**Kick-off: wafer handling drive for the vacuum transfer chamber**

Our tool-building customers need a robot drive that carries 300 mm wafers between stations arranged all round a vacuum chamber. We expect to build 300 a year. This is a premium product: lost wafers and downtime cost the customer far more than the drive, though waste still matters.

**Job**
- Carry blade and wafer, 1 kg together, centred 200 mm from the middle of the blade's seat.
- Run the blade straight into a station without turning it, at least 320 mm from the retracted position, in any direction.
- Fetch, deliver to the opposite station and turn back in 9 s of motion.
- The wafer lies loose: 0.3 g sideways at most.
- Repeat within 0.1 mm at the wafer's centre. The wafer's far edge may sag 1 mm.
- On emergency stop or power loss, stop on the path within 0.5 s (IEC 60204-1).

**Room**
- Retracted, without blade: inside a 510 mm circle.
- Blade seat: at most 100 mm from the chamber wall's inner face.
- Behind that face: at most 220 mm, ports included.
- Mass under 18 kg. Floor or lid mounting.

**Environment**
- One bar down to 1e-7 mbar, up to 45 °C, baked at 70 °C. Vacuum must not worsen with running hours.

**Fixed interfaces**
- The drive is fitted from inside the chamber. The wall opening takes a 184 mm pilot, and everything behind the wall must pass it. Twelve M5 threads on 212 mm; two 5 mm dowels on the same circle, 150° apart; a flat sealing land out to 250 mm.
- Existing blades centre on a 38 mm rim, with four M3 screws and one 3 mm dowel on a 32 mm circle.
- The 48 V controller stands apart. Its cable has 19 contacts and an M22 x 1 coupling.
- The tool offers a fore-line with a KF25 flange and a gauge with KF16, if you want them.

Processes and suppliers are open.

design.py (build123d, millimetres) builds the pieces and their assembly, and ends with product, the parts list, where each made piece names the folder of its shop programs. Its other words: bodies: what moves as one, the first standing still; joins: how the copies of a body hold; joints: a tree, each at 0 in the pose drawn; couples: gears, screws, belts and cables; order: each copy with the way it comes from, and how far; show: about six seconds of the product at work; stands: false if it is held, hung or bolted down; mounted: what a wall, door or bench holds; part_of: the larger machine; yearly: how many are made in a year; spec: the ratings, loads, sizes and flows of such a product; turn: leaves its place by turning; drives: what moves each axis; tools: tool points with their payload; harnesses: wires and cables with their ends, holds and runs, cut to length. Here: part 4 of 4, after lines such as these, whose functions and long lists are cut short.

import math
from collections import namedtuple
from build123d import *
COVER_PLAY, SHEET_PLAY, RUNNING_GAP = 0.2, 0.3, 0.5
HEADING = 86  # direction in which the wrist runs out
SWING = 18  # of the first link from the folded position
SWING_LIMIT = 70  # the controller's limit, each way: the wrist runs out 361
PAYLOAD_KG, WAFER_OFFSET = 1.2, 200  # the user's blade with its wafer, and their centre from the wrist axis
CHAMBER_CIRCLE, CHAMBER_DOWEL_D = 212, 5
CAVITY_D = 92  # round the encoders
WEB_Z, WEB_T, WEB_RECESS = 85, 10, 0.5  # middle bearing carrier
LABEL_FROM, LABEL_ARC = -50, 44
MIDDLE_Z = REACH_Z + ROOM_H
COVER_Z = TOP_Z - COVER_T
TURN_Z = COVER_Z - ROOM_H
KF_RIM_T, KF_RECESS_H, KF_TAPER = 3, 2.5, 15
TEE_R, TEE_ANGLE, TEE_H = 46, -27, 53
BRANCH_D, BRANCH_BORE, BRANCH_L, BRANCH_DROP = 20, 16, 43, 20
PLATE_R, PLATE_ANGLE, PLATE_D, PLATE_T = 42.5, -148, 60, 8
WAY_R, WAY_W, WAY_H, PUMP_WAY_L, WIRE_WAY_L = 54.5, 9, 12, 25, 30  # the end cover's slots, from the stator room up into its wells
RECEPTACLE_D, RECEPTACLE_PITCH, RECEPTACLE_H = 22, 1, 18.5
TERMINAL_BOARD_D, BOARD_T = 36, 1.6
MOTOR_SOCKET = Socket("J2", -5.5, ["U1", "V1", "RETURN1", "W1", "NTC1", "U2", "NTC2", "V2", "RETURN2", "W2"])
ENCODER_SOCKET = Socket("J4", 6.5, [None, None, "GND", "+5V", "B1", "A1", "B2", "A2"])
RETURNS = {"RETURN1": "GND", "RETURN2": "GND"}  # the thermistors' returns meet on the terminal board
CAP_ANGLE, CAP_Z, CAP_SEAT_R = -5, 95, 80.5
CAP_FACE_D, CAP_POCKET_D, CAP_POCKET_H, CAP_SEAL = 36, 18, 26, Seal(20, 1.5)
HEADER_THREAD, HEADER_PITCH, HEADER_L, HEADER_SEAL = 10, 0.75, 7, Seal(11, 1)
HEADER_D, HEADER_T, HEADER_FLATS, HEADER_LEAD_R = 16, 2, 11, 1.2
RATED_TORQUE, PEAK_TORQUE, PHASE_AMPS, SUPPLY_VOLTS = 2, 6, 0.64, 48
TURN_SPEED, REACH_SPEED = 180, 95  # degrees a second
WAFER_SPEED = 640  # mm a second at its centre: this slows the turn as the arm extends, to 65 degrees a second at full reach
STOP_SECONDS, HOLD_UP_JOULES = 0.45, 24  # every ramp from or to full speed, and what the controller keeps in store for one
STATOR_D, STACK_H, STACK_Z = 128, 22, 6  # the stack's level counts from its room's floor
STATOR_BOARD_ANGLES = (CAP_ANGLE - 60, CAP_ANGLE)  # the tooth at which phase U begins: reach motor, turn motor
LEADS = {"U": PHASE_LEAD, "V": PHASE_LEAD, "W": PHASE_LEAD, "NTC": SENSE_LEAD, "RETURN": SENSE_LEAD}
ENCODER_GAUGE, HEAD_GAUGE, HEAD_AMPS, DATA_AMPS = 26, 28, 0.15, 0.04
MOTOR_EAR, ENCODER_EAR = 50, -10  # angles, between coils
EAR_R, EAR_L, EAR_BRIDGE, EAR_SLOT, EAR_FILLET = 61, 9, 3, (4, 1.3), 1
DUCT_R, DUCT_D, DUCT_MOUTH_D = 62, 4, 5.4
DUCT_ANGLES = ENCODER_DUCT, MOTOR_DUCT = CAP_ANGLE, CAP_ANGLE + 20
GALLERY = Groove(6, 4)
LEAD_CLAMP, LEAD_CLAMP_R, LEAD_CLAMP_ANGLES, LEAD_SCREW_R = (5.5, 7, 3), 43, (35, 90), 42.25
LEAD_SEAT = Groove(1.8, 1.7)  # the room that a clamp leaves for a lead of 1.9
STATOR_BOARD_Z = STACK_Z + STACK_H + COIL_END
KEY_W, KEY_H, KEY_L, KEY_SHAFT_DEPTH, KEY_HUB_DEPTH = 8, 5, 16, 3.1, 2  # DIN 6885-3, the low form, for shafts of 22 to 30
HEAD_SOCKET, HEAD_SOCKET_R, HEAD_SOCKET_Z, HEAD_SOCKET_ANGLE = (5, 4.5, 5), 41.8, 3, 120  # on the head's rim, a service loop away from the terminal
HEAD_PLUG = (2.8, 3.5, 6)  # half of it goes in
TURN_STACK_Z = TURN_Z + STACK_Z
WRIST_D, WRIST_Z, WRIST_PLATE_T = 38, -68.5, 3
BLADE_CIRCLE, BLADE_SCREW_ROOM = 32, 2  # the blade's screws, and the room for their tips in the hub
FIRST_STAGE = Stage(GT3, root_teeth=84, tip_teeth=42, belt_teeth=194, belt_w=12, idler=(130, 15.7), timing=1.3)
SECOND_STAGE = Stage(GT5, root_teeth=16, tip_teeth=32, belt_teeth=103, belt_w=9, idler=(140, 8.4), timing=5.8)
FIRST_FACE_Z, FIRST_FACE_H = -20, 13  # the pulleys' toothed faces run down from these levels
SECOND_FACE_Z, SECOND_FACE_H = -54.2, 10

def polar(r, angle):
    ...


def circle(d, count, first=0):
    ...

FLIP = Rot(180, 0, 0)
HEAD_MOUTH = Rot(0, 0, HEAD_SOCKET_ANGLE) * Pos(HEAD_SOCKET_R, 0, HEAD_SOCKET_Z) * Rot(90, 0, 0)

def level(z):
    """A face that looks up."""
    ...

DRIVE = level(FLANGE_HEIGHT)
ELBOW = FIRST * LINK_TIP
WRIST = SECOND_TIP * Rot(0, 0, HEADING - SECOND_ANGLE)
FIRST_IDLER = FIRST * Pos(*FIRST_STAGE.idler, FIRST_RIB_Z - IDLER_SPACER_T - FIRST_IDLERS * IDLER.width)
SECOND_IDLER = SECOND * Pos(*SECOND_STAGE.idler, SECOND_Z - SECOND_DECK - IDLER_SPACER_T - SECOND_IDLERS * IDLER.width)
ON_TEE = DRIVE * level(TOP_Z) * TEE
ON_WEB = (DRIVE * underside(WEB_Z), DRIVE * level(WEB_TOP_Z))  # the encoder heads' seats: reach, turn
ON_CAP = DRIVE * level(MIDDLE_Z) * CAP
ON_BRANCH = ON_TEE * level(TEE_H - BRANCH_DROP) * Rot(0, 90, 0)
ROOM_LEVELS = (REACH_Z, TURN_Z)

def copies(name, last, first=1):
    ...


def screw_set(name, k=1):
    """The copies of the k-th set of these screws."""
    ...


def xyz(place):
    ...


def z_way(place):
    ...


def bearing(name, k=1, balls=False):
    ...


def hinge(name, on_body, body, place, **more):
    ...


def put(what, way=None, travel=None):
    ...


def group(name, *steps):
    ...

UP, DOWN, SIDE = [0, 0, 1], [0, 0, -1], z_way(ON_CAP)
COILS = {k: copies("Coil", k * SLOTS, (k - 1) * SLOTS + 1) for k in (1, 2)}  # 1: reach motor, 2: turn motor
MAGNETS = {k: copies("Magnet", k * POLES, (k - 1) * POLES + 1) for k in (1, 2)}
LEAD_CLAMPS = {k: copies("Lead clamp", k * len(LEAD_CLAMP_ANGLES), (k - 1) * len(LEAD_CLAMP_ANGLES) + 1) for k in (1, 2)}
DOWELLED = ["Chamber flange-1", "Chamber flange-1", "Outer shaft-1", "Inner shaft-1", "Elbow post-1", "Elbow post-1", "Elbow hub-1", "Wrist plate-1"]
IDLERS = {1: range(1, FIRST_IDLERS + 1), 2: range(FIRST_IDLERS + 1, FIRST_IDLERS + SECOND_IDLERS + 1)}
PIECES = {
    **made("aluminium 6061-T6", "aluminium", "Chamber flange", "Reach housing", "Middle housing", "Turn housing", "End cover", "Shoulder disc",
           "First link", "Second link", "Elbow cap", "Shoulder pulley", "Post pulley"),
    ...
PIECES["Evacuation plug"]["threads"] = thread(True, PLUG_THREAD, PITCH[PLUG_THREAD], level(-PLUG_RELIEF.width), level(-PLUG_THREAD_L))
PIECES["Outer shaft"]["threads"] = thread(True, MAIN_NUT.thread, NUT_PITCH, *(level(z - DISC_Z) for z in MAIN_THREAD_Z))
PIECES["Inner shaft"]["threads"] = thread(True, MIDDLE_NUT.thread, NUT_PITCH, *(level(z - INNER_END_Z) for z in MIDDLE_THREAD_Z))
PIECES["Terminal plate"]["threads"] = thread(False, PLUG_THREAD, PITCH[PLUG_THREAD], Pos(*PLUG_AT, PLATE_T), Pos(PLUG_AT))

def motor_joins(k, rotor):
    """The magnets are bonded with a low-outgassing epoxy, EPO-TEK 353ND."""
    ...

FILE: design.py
def motor_groups(k, rotor, scale_side, head):
    """What is built on the bench for one motor."""
    magnet_side = [-v for v in scale_side]
    return [
        group(f"can {k}", put(f"Can-{k}"), put(f"Can foot seal-{k}", DOWN, 10)),
        group(f"stator {k}", put(f"Stator core-{k}"), {"put": COILS[k], "in_place": "wound"}, put(f"Stator board-{k}", UP, 10)),
        group(f"rotor {k}", put(rotor), *[put(MAGNETS[k][pole::2], magnet_side, 30) for pole in (0, 1)],
              put(f"Encoder scale-{k}", scale_side, 20), put(screw_set("Scale screw", k), scale_side, 20)),
        group(f"encoder {k}", put(f"Encoder head-{k}"), put(f"Encoder plug-{k}", z_way(head * HEAD_MOUTH), 10))]


def stator_steps(k):
    """The stack goes in with a film of vacuum heat paste, guided by the housing's bore; its screws set its notches over the ducts."""
    return [put(f"@stator {k}", UP, 60), put(screw_set("Stator screw", k), UP, 60), put(f"Can head seal-{k}", UP, 20)]


def tensioner(k, axle):
    return group(f"tensioner {k}", put(axle), *[put(bearing("Idler", n), UP, 20) for n in IDLERS[k]], put(f"Idler spacer-{k}", UP, 5))


def idler_rings(k, ring):
    return [f"Idler {ring} ring-{n}" for n in IDLERS[k]]


# ---------------------------------------------------------------- Harnesses
BOARD_TOP = STATOR_BOARD_Z + BOARD_T
HEADER_R = CAP_SEAT_R - CAP_POCKET_H
MOTOR_BUNDLE, TRUNK_BUNDLE, ENCODER_BUNDLE = 3.1, 4.2, 3.2  # across their sleeves: one motor's leads, both motors', the encoders'
MOTOR_COVER, ENCODER_COVER = "white sleeve", "twisted, blue sleeve"  # PTFE, against the edges of ducts and laminations
WIRE_BEND = 8  # radius on which the fitter leads a bundle into a duct
GALLERY_PLAY, GALLERY_STEP, GALLERY_EXIT = 1, 15, 5  # it is led so far from the gallery's wall, in steps of degrees, and turns in just before the wire way
PAD_RUN, MOTOR_DUCT_RUN, MOTOR_GALLERY_RUN, ENCODER_DUCT_RUN, ENCODER_GALLERY_RUN = 24, 135, 192, 60, 162  # free lengths
TERMINAL_RUN, CLAMP_RUN, HEAD_RUN = 35, 43, 21  # and those of an encoder head's lead
COLOURS = {"U1": "red", "V1": "yellow", "W1": "black", "NTC1": "grey", "RETURN1": "brown",
           "U2": "orange", "V2": "violet", "W2": "blue", "NTC2": "white", "RETURN2": "pink",
           "+5V": "red", "GND": "black", "A1": "blue", "B1": "white", "A2": "orange", "B2": "violet"}


def spot(r, angle, z, about=DRIVE):
    return xyz(about * Pos(*polar(r, angle), z))


def tangent(angle, about=DRIVE):
    return z_way(about * Rot(0, 0, angle) * Rot(-90, 0, 0))


def ptfe(gauge, net):
    return f"AWG{gauge} {COLOURS[net]} PTFE"


def board_plug(socket):
    """PHDR-10VS or -08VS. Its contacts, SPHD-002T-P0.5, are crimped on and pushed in once the leads are through their ducts and sleeves."""
    return {"board": "Terminal board-1", "ref": socket.ref, "fitted_in_place": True}


def plug_way(socket, net):
    return f"plug.{socket.nets.index(net) + 1}"


def ear_tie(k, ear, bundle):
    angle = STATOR_BOARD_ANGLES[k - 1] + ear
    return {"tie": f"Stator board-{k}", "at": spot(EAR_R, angle, ROOM_LEVELS[k - 1] + BOARD_TOP + bundle / 2), "along": tangent(angle)}


def up_the_duct(angle, start):
    """Through the middle housing and the notch in the turn stator."""
    return [spot(DUCT_R, angle, z) for z in (start, TURN_STACK_Z, TURN_STACK_Z + STACK_H)]


def round_the_gallery(ear, end, bundle):
    """From a tie on the turn stator out to the gallery's wall, along it, and in under the wire way, which lies at the angle end."""
    tie = STATOR_BOARD_ANGLES[1] + ear
    way, wall, z = (1 if end > tie else -1), STATOR_D / 2 + GALLERY.depth - GALLERY_PLAY - bundle / 2, TURN_Z + BOARD_TOP + bundle / 2
    step, leave = way * GALLERY_STEP, end - way * GALLERY_EXIT
    return [*(spot(wall, angle, z) for angle in range(tie + step, leave, step)), spot(EAR_R, leave, z)]


def motor_wires(k, end):
    """On the terminal board a stator board's nets bear their axis's number."""
    wires = []
    for pad, (name, lead) in enumerate(LEADS.items(), 1):
        net = f"{name}{k}"
        wires.append([f"{name}>{RETURNS.get(net, net)}", f"{end}.{pad}", plug_way(MOTOR_SOCKET, net), ptfe(lead.gauge, net), lead.amps])
    return wires


def motor_harness():
    """Each stator has its leads soldered on at the bench. The reach motor's are tied down, sleeved in PTFE and threaded up their duct as the
    middle housing is lowered. They meet the turn motor's at its tie, and all ten go on anticlockwise in one sleeve."""
    dip = spot(DUCT_R, MOTOR_DUCT - math.degrees(WIRE_BEND / DUCT_R), MIDDLE_Z - WIRE_BEND)
    return {
        "name": "Motors", "after": "Can head seal-2",
        "ends": {"reach": {"board": "Stator board-1", "ref": "J1", "after": "Stator board-1"},
                 "turn": {"board": "Stator board-2", "ref": "J1", "after": "Stator board-2"}, "plug": board_plug(MOTOR_SOCKET)},
        "holds": {"reach tie": {**ear_tie(1, MOTOR_EAR, MOTOR_BUNDLE), "after": "Stator board-1"}, "turn tie": ear_tie(2, MOTOR_EAR, TRUNK_BUNDLE)},
        "runs": [["reach", PAD_RUN, "reach tie"],
                 {"via": ["reach tie", MOTOR_DUCT_RUN, dip, *up_the_duct(MOTOR_DUCT, MIDDLE_Z), "turn tie"], "cover": MOTOR_COVER},
                 ["turn", PAD_RUN, "turn tie"],
                 {"via": ["turn tie", MOTOR_GALLERY_RUN, *round_the_gallery(MOTOR_EAR, PLATE_ANGLE + 360, TRUNK_BUNDLE), "plug"], "cover": MOTOR_COVER}],
        "wires": motor_wires(1, "reach") + motor_wires(2, "turn")}


def encoder_harness():
    """The sealed terminal's outer leads, three twisted pairs. They have a duct of their own and go round clockwise, away from the motors' leads."""
    lines = {"+5V": 2 * HEAD_AMPS, "GND": 2 * HEAD_AMPS, **dict.fromkeys(("A1", "B1", "A2", "B2"), DATA_AMPS)}
    face = ON_CAP * level(2 * HEADER_T - CAP_POCKET_H)
    pins = {str(pin): xyz(face * Pos(place)) for pin, place in enumerate(circle(2 * HEADER_LEAD_R, len(lines)), 1)}
    return {
        "name": "Encoders", "after": "Can head seal-2",
        "ends": {"terminal": {"on": "Sealed terminal-1", "by": "lead", "at": xyz(face), "out": SIDE, "pins": pins, "after": "Sealed terminal-1"},
                 "plug": board_plug(ENCODER_SOCKET)},
        "holds": {"tie": ear_tie(2, ENCODER_EAR, ENCODER_BUNDLE)},
        "runs": [{"via": ["terminal", ENCODER_DUCT_RUN, *up_the_duct(ENCODER_DUCT, CAP_Z + CAP_POCKET_D / 2), "tie"], "cover": ENCODER_COVER},
                 {"via": ["tie", ENCODER_GALLERY_RUN, *round_the_gallery(ENCODER_EAR, PLATE_ANGLE, ENCODER_BUNDLE), "plug"], "cover": ENCODER_COVER}],
        "wires": [[net, f"terminal.{pin}", plug_way(ENCODER_SOCKET, net), ptfe(ENCODER_GAUGE, net), amps] for pin, (net, amps) in enumerate(lines.items(), 1)]}


def head_harness(k, name):
    """One of the sealed terminal's inner leads, two twisted pairs in the chamber's vacuum; the reach encoder's first goes down through the web.
    Its third of a turn lets the head be plugged outside the housing; the clamps go on last."""
    seat, side, r, z = ON_WEB[k - 1], (-1, 1)[k - 1], (CAVITY_D - LEAD_SEAT.width) / 2, WEB_RECESS + LEAD_SEAT.depth / 2
    lines = {"+5V": HEAD_AMPS, "GND": HEAD_AMPS, f"A{k}": DATA_AMPS, f"B{k}": DATA_AMPS}
    plug = seat * HEAD_MOUTH * level(HEAD_PLUG[2] / 2)
    through_web = [spot(LEAD_CLAMP_R, CAP_ANGLE, WEB_Z + HEAD_SOCKET_Z)] if side < 0 else []
    over_edge = spot(LEAD_CLAMP_R, side * CAP_ANGLE + math.degrees(WIRE_BEND / LEAD_CLAMP_R), HEAD_SOCKET_Z, seat)
    return {
        "name": name, "after": "Sealed terminal-1",
        "ends": {"terminal": {"on": "Sealed terminal-1", "by": "lead", "at": spot(HEADER_R - HEADER_L, CAP_ANGLE, CAP_Z + side * HEADER_LEAD_R),
                              "out": z_way(ON_CAP * FLIP)},
                 "head": {"on": f"Encoder head-{k}", "drawn": f"Encoder plug-{k}", "by": "miniature 4", "at": xyz(plug), "out": z_way(plug), "amps": 1,
                          "keyed": "by the colours of its data pair"}},
        "holds": {f"clamp {n}": {"by": clamp, "at": spot(r, angle, z, seat), "along": tangent(angle, seat), "after": clamp}
                  for n, (clamp, angle) in enumerate(zip(LEAD_CLAMPS[k], LEAD_CLAMP_ANGLES), 1)},
        "runs": [{"via": ["terminal", TERMINAL_RUN, *through_web, over_edge, "clamp 1", CLAMP_RUN, "clamp 2", HEAD_RUN, "head"], "cover": "twisted"}],
        "wires": [[net, f"terminal.{pin}", f"head.{pin}", ptfe(HEAD_GAUGE, net), amps] for pin, (net, amps) in enumerate(lines.items(), 1)]}


# All supplies come from the remote controller through the receptacle; the terminal board takes them to its two sockets.
#   reach drive, 48 V three-phase, 0.64 A (1.9 A peak): contacts 14 to 16, harness Motors, lower stator board
#   turn drive, 48 V three-phase, 0.64 A (1.9 A peak): contacts 17 to 19, harness Motors, upper stator board
#   coils: both ends of each are soldered into its stator board, which joins six in series for each phase, and the phases in star
#   winding thermistors, 10 kilohm, to the drives' inputs: contacts 7 (reach) and 2 (turn), return 8, harness Motors
#   encoders, 5 V, 0.3 A, limited to 0.5 A in the controller: contacts 3 and 13; RS-485 pairs 9, 10 (reach) and 11, 12 (turn);
#     harness Encoders, sealed terminal, and a lead to each head
#   memory of the encoder zeros, on the same 5 V, read before the drives start: contacts 4 (clock), 6 (data) and 5 (low to write)
#   earth: contact 1, a track of the terminal board, earth screw and spacer, terminal plate; the cable's screen lies on the receptacle's shell
# Stators and encoder heads stand still, so no wire crosses a joint. The drives give peak current for 1 s in 10 at most, and trip on a stall.
# The stop button, the chamber's interlocks and loss of mains all start the same stop in the controller (IEC 60204-1, category 1): both axes
# stay under servo and ramp down on their path, with 1.2 N m at most and under 0.25 g on the wafer. The ramp is that of every move, so the
# arm never passes its target. Only then are the drives cut and the windings shorted; no weight loads either axis.
# A stop takes 16 J for logic, encoders and copper; 47 mF on the controller's bus give 24 J from 48 down to 36 V. It stands apart
HARNESSES = [motor_harness(), encoder_harness(), head_harness(1, "Reach encoder"), head_harness(2, "Turn encoder")]

PUMP_MOUTH, GAUGE_MOUTH = xyz(ON_TEE * level(TEE_H - 2 * KF_RECESS_H)), xyz(ON_BRANCH * level(BRANCH_L - 2 * KF_RECESS_H))
PAYLOAD_CENTRE = xyz(WRIST * Pos(WAFER_OFFSET, 0, WRIST_Z - WRIST_PLATE_T))

# The belts run round in the links that list them, and all balls roll round between their rings
MOVING = {
    "inner shaft": [
        "Inner shaft-1", "Turn rotor-1", *MAGNETS[2], "Encoder scale-2", *screw_set("Scale screw", 2), "Key-1", "Rotor spacer-1", "Inner lock nut-1",
        "Middle bearing inner ring-1", *copies("Nose bearing inner ring", 2), "Nose spacer-1", "Shoulder pulley-1", *screw_set("Shoulder pulley screw"),
        "Dowel-4", *copies("Stop buffer", 2), "Belt keeper-1", *screw_set("Belt keeper screw")],
    "first link": [
        "Outer shaft-1", "Reach rotor-1", *MAGNETS[1], *screw_set("Rotor screw"), "Encoder scale-1", *screw_set("Scale screw"),
        *copies("Main bearing inner ring", 2), *copies("Nose bearing outer ring", 2), *copies("Nose bearing balls", 2),
        *copies("Inner spacer", 2), "Outer lock nut-1", "Shoulder disc-1", "First link-1",
        *screw_set("First link screw"), "Link dowel-1", "Stop pin-1", "First belt-1", "First eccentric-1", "First idler screw-1",
        *idler_rings(1, "inner"), "Idler spacer-1", "First cover-1", *screw_set("First cover screw"), "Elbow cap-1",
        *screw_set("Elbow cap screw"), "Elbow post-1", *screw_set("Elbow post screw"), *copies("Elbow bearing inner ring", 2),
        "Post pulley-1", "Post cap-1", "Post pulley screw-1", "Elbow spacer-1", "Dowel-3", "Dowel-5", "Dowel-6"],
    "second link": [
        "Elbow hub-1", "Elbow rim-1", *copies("Elbow bearing outer ring", 2), *copies("Elbow bearing balls", 2), "Second link-1",
        *screw_set("Second link screw"), "Dowel-7", "Second belt-1", "Second eccentric-1", "Second idler screw-1", *idler_rings(2, "inner"),
        "Idler spacer-2", "Second cover-1", *screw_set("Second cover screw"), "Wrist post-1", *screw_set("Wrist post screw"),
        *copies("Wrist bearing inner ring", 2), "Wrist spacer-1", "Wrist retainer-1", "Wrist retainer screw-1"],
    "wrist": [
        "Wrist hub-1", "Wrist rim-1", *copies("Wrist bearing outer ring", 2), *copies("Wrist bearing balls", 2), "Wrist plate-1", "Dowel-8",
        *screw_set("Wrist plate screw"), "Wrist keeper-1", *screw_set("Wrist keeper screw")],
    "first idler": idler_rings(1, "outer"),
    "second idler": idler_rings(2, "outer"),
}

# All that shares the chamber's vacuum. Rubber and glue are baked out before assembly; the belts then give about 2e-7 mbar l/s.
WETTED = [
    *[copy for body in MOVING.values() for copy in body], "Chamber flange-1", "Middle housing-1", "End cover-1", "Shoulder ring-1", "Outer spacer-1",
    "Clamp ring-1", "Middle bearing outer ring-1", "Middle bearing balls-1", "Sealed terminal-1",
    "Chamber seal-1", "Terminal seal-1", *screw_set("Shoulder ring screw"), *screw_set("Clamp ring screw"),
    *screw_set("Encoder head screw"), *screw_set("Encoder head screw", 2),
    *LEAD_CLAMPS[1], *LEAD_CLAMPS[2], *screw_set("Lead clamp screw"), *screw_set("Lead clamp screw", 2),
    *[copy for name in ("Can", "Can foot seal", "Can head seal", "Main bearing outer ring", "Main bearing balls", "Encoder head", "Encoder plug")
      for copy in copies(name, 2)]]

product = {
    "name": "Two-axis vacuum wafer transfer robot",
    "yearly": 300,
    "part_of": "vacuum transfer chamber",
    "stands": False,
    "mounted": ["Chamber flange-1"],
    "pieces": PIECES,
    "bodies": {"frame": ["Chamber flange-1"], **MOVING},
    "joins": [
        *motor_joins(1, "Reach rotor-1"),
        *motor_joins(2, "Turn rotor-1"),
        ["Tee stem-1", "Tee foot-1", "weld"], ["Tee branch-1", "Tee stem-1", "weld"], ["Receptacle-1", "Terminal plate-1", "weld"],  # TIG
        ["Terminal board-1", "Receptacle-1", "solder"], *[[f"Encoder plug-{k}", f"Encoder head-{k}", "press"] for k in (1, 2)],
        ["Rating plate-1", "Turn housing-1", "glue"],
        ["Chamber seal-1", "Chamber flange-1", "press"],  # stretched onto its groove's inner wall
        ["Elbow rim-1", "Elbow hub-1", "press"], ["Wrist rim-1", "Wrist hub-1", "press"],
        *[[buffer, "Shoulder pulley-1", "press"] for buffer in copies("Stop buffer", 2)],
        ["Stop pin-1", "First link-1", "press"], ["Link dowel-1", "Outer shaft-1", "press"],
        *[[dowel, seat, "press"] for dowel, seat in zip(copies("Dowel", len(DOWELLED)), DOWELLED)],
    ],
    "joints": [
        hinge("turn", "frame", "inner shaft", DRIVE * level(WEB_Z), range=[-360, 360]),  # the controller's; no stop or cable limits it
        # Its angle counts from the inner shaft, but its bearings and its stator sit in the frame
        hinge("reach", "inner shaft", "first link", DRIVE, range=[-SWING_LIMIT - SWING, SWING_LIMIT - SWING]),
        hinge("elbow", "first link", "second link", ELBOW * level(FIRST_FACE_Z)),
        hinge("wrist", "second link", "wrist", WRIST * level(SECOND_FACE_Z)),
        hinge("first idler", "first link", "first idler", FIRST_IDLER),
        hinge("second idler", "second link", "second idler", SECOND_IDLER),
    ],
    # Each link swings about its driving pulley, so the next joint turns against it. The idlers run on the belts' backs.
    "couples": [
        {"follows": "elbow", "drive": "reach", "ratio": -FIRST_STAGE.root_teeth / FIRST_STAGE.tip_teeth,
         "between": ["Elbow hub-1", "Shoulder pulley-1"], "belt": "First belt-1"},
        {"follows": "wrist", "drive": "elbow", "ratio": -SECOND_STAGE.root_teeth / SECOND_STAGE.tip_teeth,
         "between": ["Wrist hub-1", "Post pulley-1"], "belt": "Second belt-1"},
        {"follows": "first idler", "drive": "elbow", "between": ["Idler outer ring-2", "Elbow hub-1"], "belt": "First belt-1", "crossed": True},
        {"follows": "second idler", "drive": "wrist", "between": ["Idler outer ring-4", "Wrist hub-1"], "belt": "Second belt-1", "crossed": True},
    ],
    "drives": [
        {"joint": "turn", "by": ["Stator core-2", "Turn rotor-1"], "rated": RATED_TORQUE, "peak": PEAK_TORQUE, "speed": TURN_SPEED, "brake": False},
        {"joint": "reach", "by": ["Stator core-1", "Reach rotor-1"], "rated": RATED_TORQUE, "peak": PEAK_TORQUE, "speed": REACH_SPEED, "brake": False,
         "with": "turn"},
    ],
    # The payload lies on the user's blade, which is screwed to the wrist plate and is not drawn
    "tools": [{"on": "Wrist plate-1", "at": PAYLOAD_CENTRE, "payload_kg": PAYLOAD_KG}],
    "harnesses": HARNESSES,
    # O-rings are stretched into their grooves, and the belts go in slack
    "order": [
        # On the bench
        *motor_groups(1, "Reach rotor-1", UP, FLIP),
        *motor_groups(2, "Turn rotor-1", DOWN, DRIVE),
        group("carrier",
              put("Middle housing-1"), put(bearing("Middle bearing", balls=True), UP, 60),
              put("Clamp ring-1", UP, 50), put(screw_set("Clamp ring screw"), UP, 50),
              put("Terminal seal-1", SIDE, 40), put("Sealed terminal-1", SIDE, 50),
              put("@encoder 1", DOWN, 30), put(screw_set("Encoder head screw"), DOWN, 30),
              put(LEAD_CLAMPS[1], DOWN, 30), put(screw_set("Lead clamp screw"), DOWN, 30),
              put("@encoder 2", UP, 50), put(screw_set("Encoder head screw", 2), UP, 50),
              put(LEAD_CLAMPS[2], UP, 50), put(screw_set("Lead clamp screw", 2), UP, 50), put("Band seal-1", DOWN, 10)),
        group("inner shaft", put("Inner shaft-1"), *[put(bearing("Nose bearing", k, balls=True), DOWN, 25) for k in (2, 1)]),
        group("end cover", put("End cover-1"), put("Spigot seal-2", DOWN, 15)),
        group("tee", put("Tee foot-1"), put("Tee stem-1", UP, 10), put("Tee branch-1", z_way(ON_BRANCH), 30)),
        group("terminal", put("Terminal plate-1"), put("Receptacle-1", UP, 20), put("Earth spacer-1", DOWN, 10), put("Terminal board-1", DOWN, 10),
              put("Earth screw-1", DOWN, 15), put("Terminal plate seal-1", DOWN, 15)),
        group("shoulder pulley", put("Shoulder pulley-1"), put(copies("Stop buffer", 2), UP, 10)),
        group("elbow", put("Elbow hub-1"), put(bearing("Elbow bearing", 1, balls=True), UP, 15), put("Elbow rim-1", UP, 5),
              put("Elbow spacer-1", DOWN, 30), put(bearing("Elbow bearing", 2, balls=True), DOWN, 15), put("Dowel-7", DOWN, 15)),
        group("wrist", put("Wrist hub-1"), put(bearing("Wrist bearing", 1, balls=True), UP, 10), put("Wrist rim-1", UP, 5),
              put("Wrist spacer-1", DOWN, 10), put(bearing("Wrist bearing", 2, balls=True), DOWN, 10)),
        group("wrist plate", put("Wrist plate-1"), put("Dowel-8", UP, 10)),
        tensioner(1, "First eccentric-1"), tensioner(2, "Second eccentric-1"),
        group("first link", put("First link-1"), put("Stop pin-1", DOWN, 40), put("Elbow post-1", DOWN, 40), put("Dowel-5", UP, 15),
              put(screw_set("Elbow post screw"), UP, 15), put("Dowel-6", DOWN, 10)),
        group("second link", put("Second link-1"), put("Wrist post-1", DOWN, 25), put(screw_set("Wrist post screw"), UP, 10)),

        # Reach axis; the can, which the magnets don't pull, covers them before any iron comes near
        put("Chamber flange-1"), put(copies("Dowel", 2), UP, 20),
        put(bearing("Main bearing", 2, balls=True), DOWN, 30), put(["Outer spacer-1", "Inner spacer-1"], DOWN, 20),
        put(bearing("Main bearing", 1, balls=True), DOWN, 15), put("Shoulder ring-1", DOWN, 10), put(screw_set("Shoulder ring screw"), DOWN, 20),
        put("Outer shaft-1", DOWN, 70), put("Inner spacer-2", UP, 40), put("Outer lock nut-1", UP, 40),
        put("Dowel-3", UP, 10), put("Link dowel-1", DOWN, 20), put("@rotor 1", UP, 35), put(screw_set("Rotor screw"), UP, 35),
        put("@can 1", UP, 60), put("Spigot seal-1", UP, 60), put("Reach housing-1", UP, 65), put(screw_set("Foot screw"), UP, 65),
        *stator_steps(1), put("@carrier", UP, 20), put(screw_set("Tie screw"), UP, 75),

        # Turn axis
        put("@inner shaft", DOWN, 175), {"put": ["Key-1"], "path": [[*polar(KEY_SHAFT_DEPTH + RUNNING_GAP, HEADING), 0], [0, 0, 70]]},
        put("@rotor 2", UP, 70), put("Rotor spacer-1", UP, 50), put("Inner lock nut-1", UP, 30),
        put("@can 2", UP, 60), put("Band seal-2", UP, 55), put("Turn housing-1", UP, 55), put(screw_set("Tie screw", 2), UP, 70),
        *stator_steps(2), put("@end cover", UP, 30), put(screw_set("End cover screw"), UP, 20),

        # Fittings; both plugs stand up through the wire way, and are pushed home while the terminal is held over its well
        put("Tee seal-1", UP, 10), put("@tee", UP, 10), put(screw_set("Tee screw"), UP, 60),
        put("@terminal", UP, 20), put(screw_set("Terminal plate screw"), UP, 20),
        put("Side cap seal-1", SIDE, 10), put("Side cap-1", SIDE, 10), put(screw_set("Side cap screw"), SIDE, 15),
        put("Plug seal-1", UP, 25), put("Evacuation plug-1", UP, 30),
        put("Rating plate-1", [*polar(1, LABEL_FROM + LABEL_ARC / 2), 0], 15),

        # First link and elbow
        put("Shoulder disc-1", DOWN, 25), put("@first link", DOWN, 25), put(screw_set("First link screw"), DOWN, 50),
        put("Dowel-4", DOWN, 30), put("Nose spacer-1", DOWN, 35), put("@shoulder pulley", DOWN, 30), put(screw_set("Shoulder pulley screw"), DOWN, 30),
        put("@elbow", DOWN, 45), put("Post pulley-1", DOWN, 25), put("Post cap-1", DOWN, 10), put("Post pulley screw-1", DOWN, 30),
        # Both belts go on after their hubs are clamped: looped over the small pulley's flange first, then slid along the large one's teeth
        put("First belt-1", DOWN, 50), put("Belt keeper-1", DOWN, 15), put(screw_set("Belt keeper screw"), DOWN, 15),
        put("@tensioner 1", DOWN, 30), put("First idler screw-1", UP, 20),
        put("First cover-1", DOWN, 20), put(screw_set("First cover screw"), DOWN, 15),
        put("Elbow cap-1", DOWN, 25), put(screw_set("Elbow cap screw"), DOWN, 25),

        # Second link and wrist
        put("@second link", DOWN, 20), put(screw_set("Second link screw"), DOWN, 25),
        put("@wrist", DOWN, 20), put("Wrist retainer-1", DOWN, 10), put("Wrist retainer screw-1", DOWN, 15),
        put("Second belt-1", DOWN, 20), put("Wrist keeper-1", DOWN, 10), put(screw_set("Wrist keeper screw"), DOWN, 10),
        put("@tensioner 2", DOWN, 15), put("Second idler screw-1", UP, 15),
        put("Second cover-1", DOWN, 10), put(screw_set("Second cover screw"), DOWN, 10),
        put("@wrist plate", DOWN, 12), put(screw_set("Wrist plate screw"), DOWN, 12),
        put("Chamber seal-1", UP, 210),
    ],
    # One transfer: reach into a station, draw back, turn to the next, reach in, draw back and return. The arm turns only when drawn back.
    "show": [
        {"move": {"reach": SWING_LIMIT - SWING}, "seconds": 1},
        {"move": {"reach": -2 * SWING}, "seconds": 1.4},
        {"move": {"turn": -HEADING}, "seconds": 1},
        {"move": {"reach": SWING_LIMIT - SWING}, "seconds": 1.4},
        {"move": {"reach": -2 * SWING}, "seconds": 1.4},
        {"move": {"turn": 0}, "seconds": 1},
        {"move": {"reach": 0}, "seconds": 0.9},
    ],
    "spec": {
        "size": [336, 264, 288.5],
        "grams": 14000,
        "mates": [
            ["Tee stem-1", "KF25 flange", xyz(ON_TEE * level(TEE_H)), UP],
            ["Tee branch-1", "KF16 flange", xyz(ON_BRANCH * level(BRANCH_L)), z_way(ON_BRANCH)],
            ["Chamber flange-1", f"PCD {CHAMBER_CIRCLE}"],
            ["Wrist plate-1", f"PCD {BLADE_CIRCLE}"],
            ["Receptacle-1", f"M{RECEPTACLE_D}x{RECEPTACLE_PITCH}"]],
        "wetted": WETTED,
        "meets": ["N2"], "bar": 1,
        "vacuum": ["Chamber flange-1", "Middle housing-1", "End cover-1", "Can-1", "Can-2", "Tee stem-1"],
        "mbar": 1e-7, "bake_c": 80, "range_c": [15, 50], "wafer": 300, "rpm": 30, "volts": SUPPLY_VOLTS, "watts": 150,
        "wafer_mm_s": WAFER_SPEED, "stop_seconds": STOP_SECONDS, "hold_up_joules": HOLD_UP_JOULES,
        # The reach drive moves the payload at 0.18 g.
        "work": [{"drive": "reach", "by": "motor", "out": "elbow", "travel": 4 * SWING_LIMIT, "newtons": 600, "rated": 1000 * RATED_TORQUE}],
        "loads": [{"on": "Wrist plate-1", "newtons": 10 * PAYLOAD_KG, "way": DOWN, "at": PAYLOAD_CENTRE},
                  {"in": "Can-1", "bar": 1}, {"in": "Can-2", "bar": 1}],  # the chamber vented, the stator room pumped out
        # From the gauge and from the stator room to the fore-line; at most one atmosphere, absolute.
        "flows": [{"of": "nitrogen", "bar": 1, "in": GAUGE_MOUTH, "out": PUMP_MOUTH, "bore": 15},
                  {"of": "nitrogen", "bar": 1, "in": xyz(DRIVE * Pos(*polar(WAY_R, TEE_ANGLE), COVER_Z)), "out": PUMP_MOUTH, "bore": 8}],
    },
}
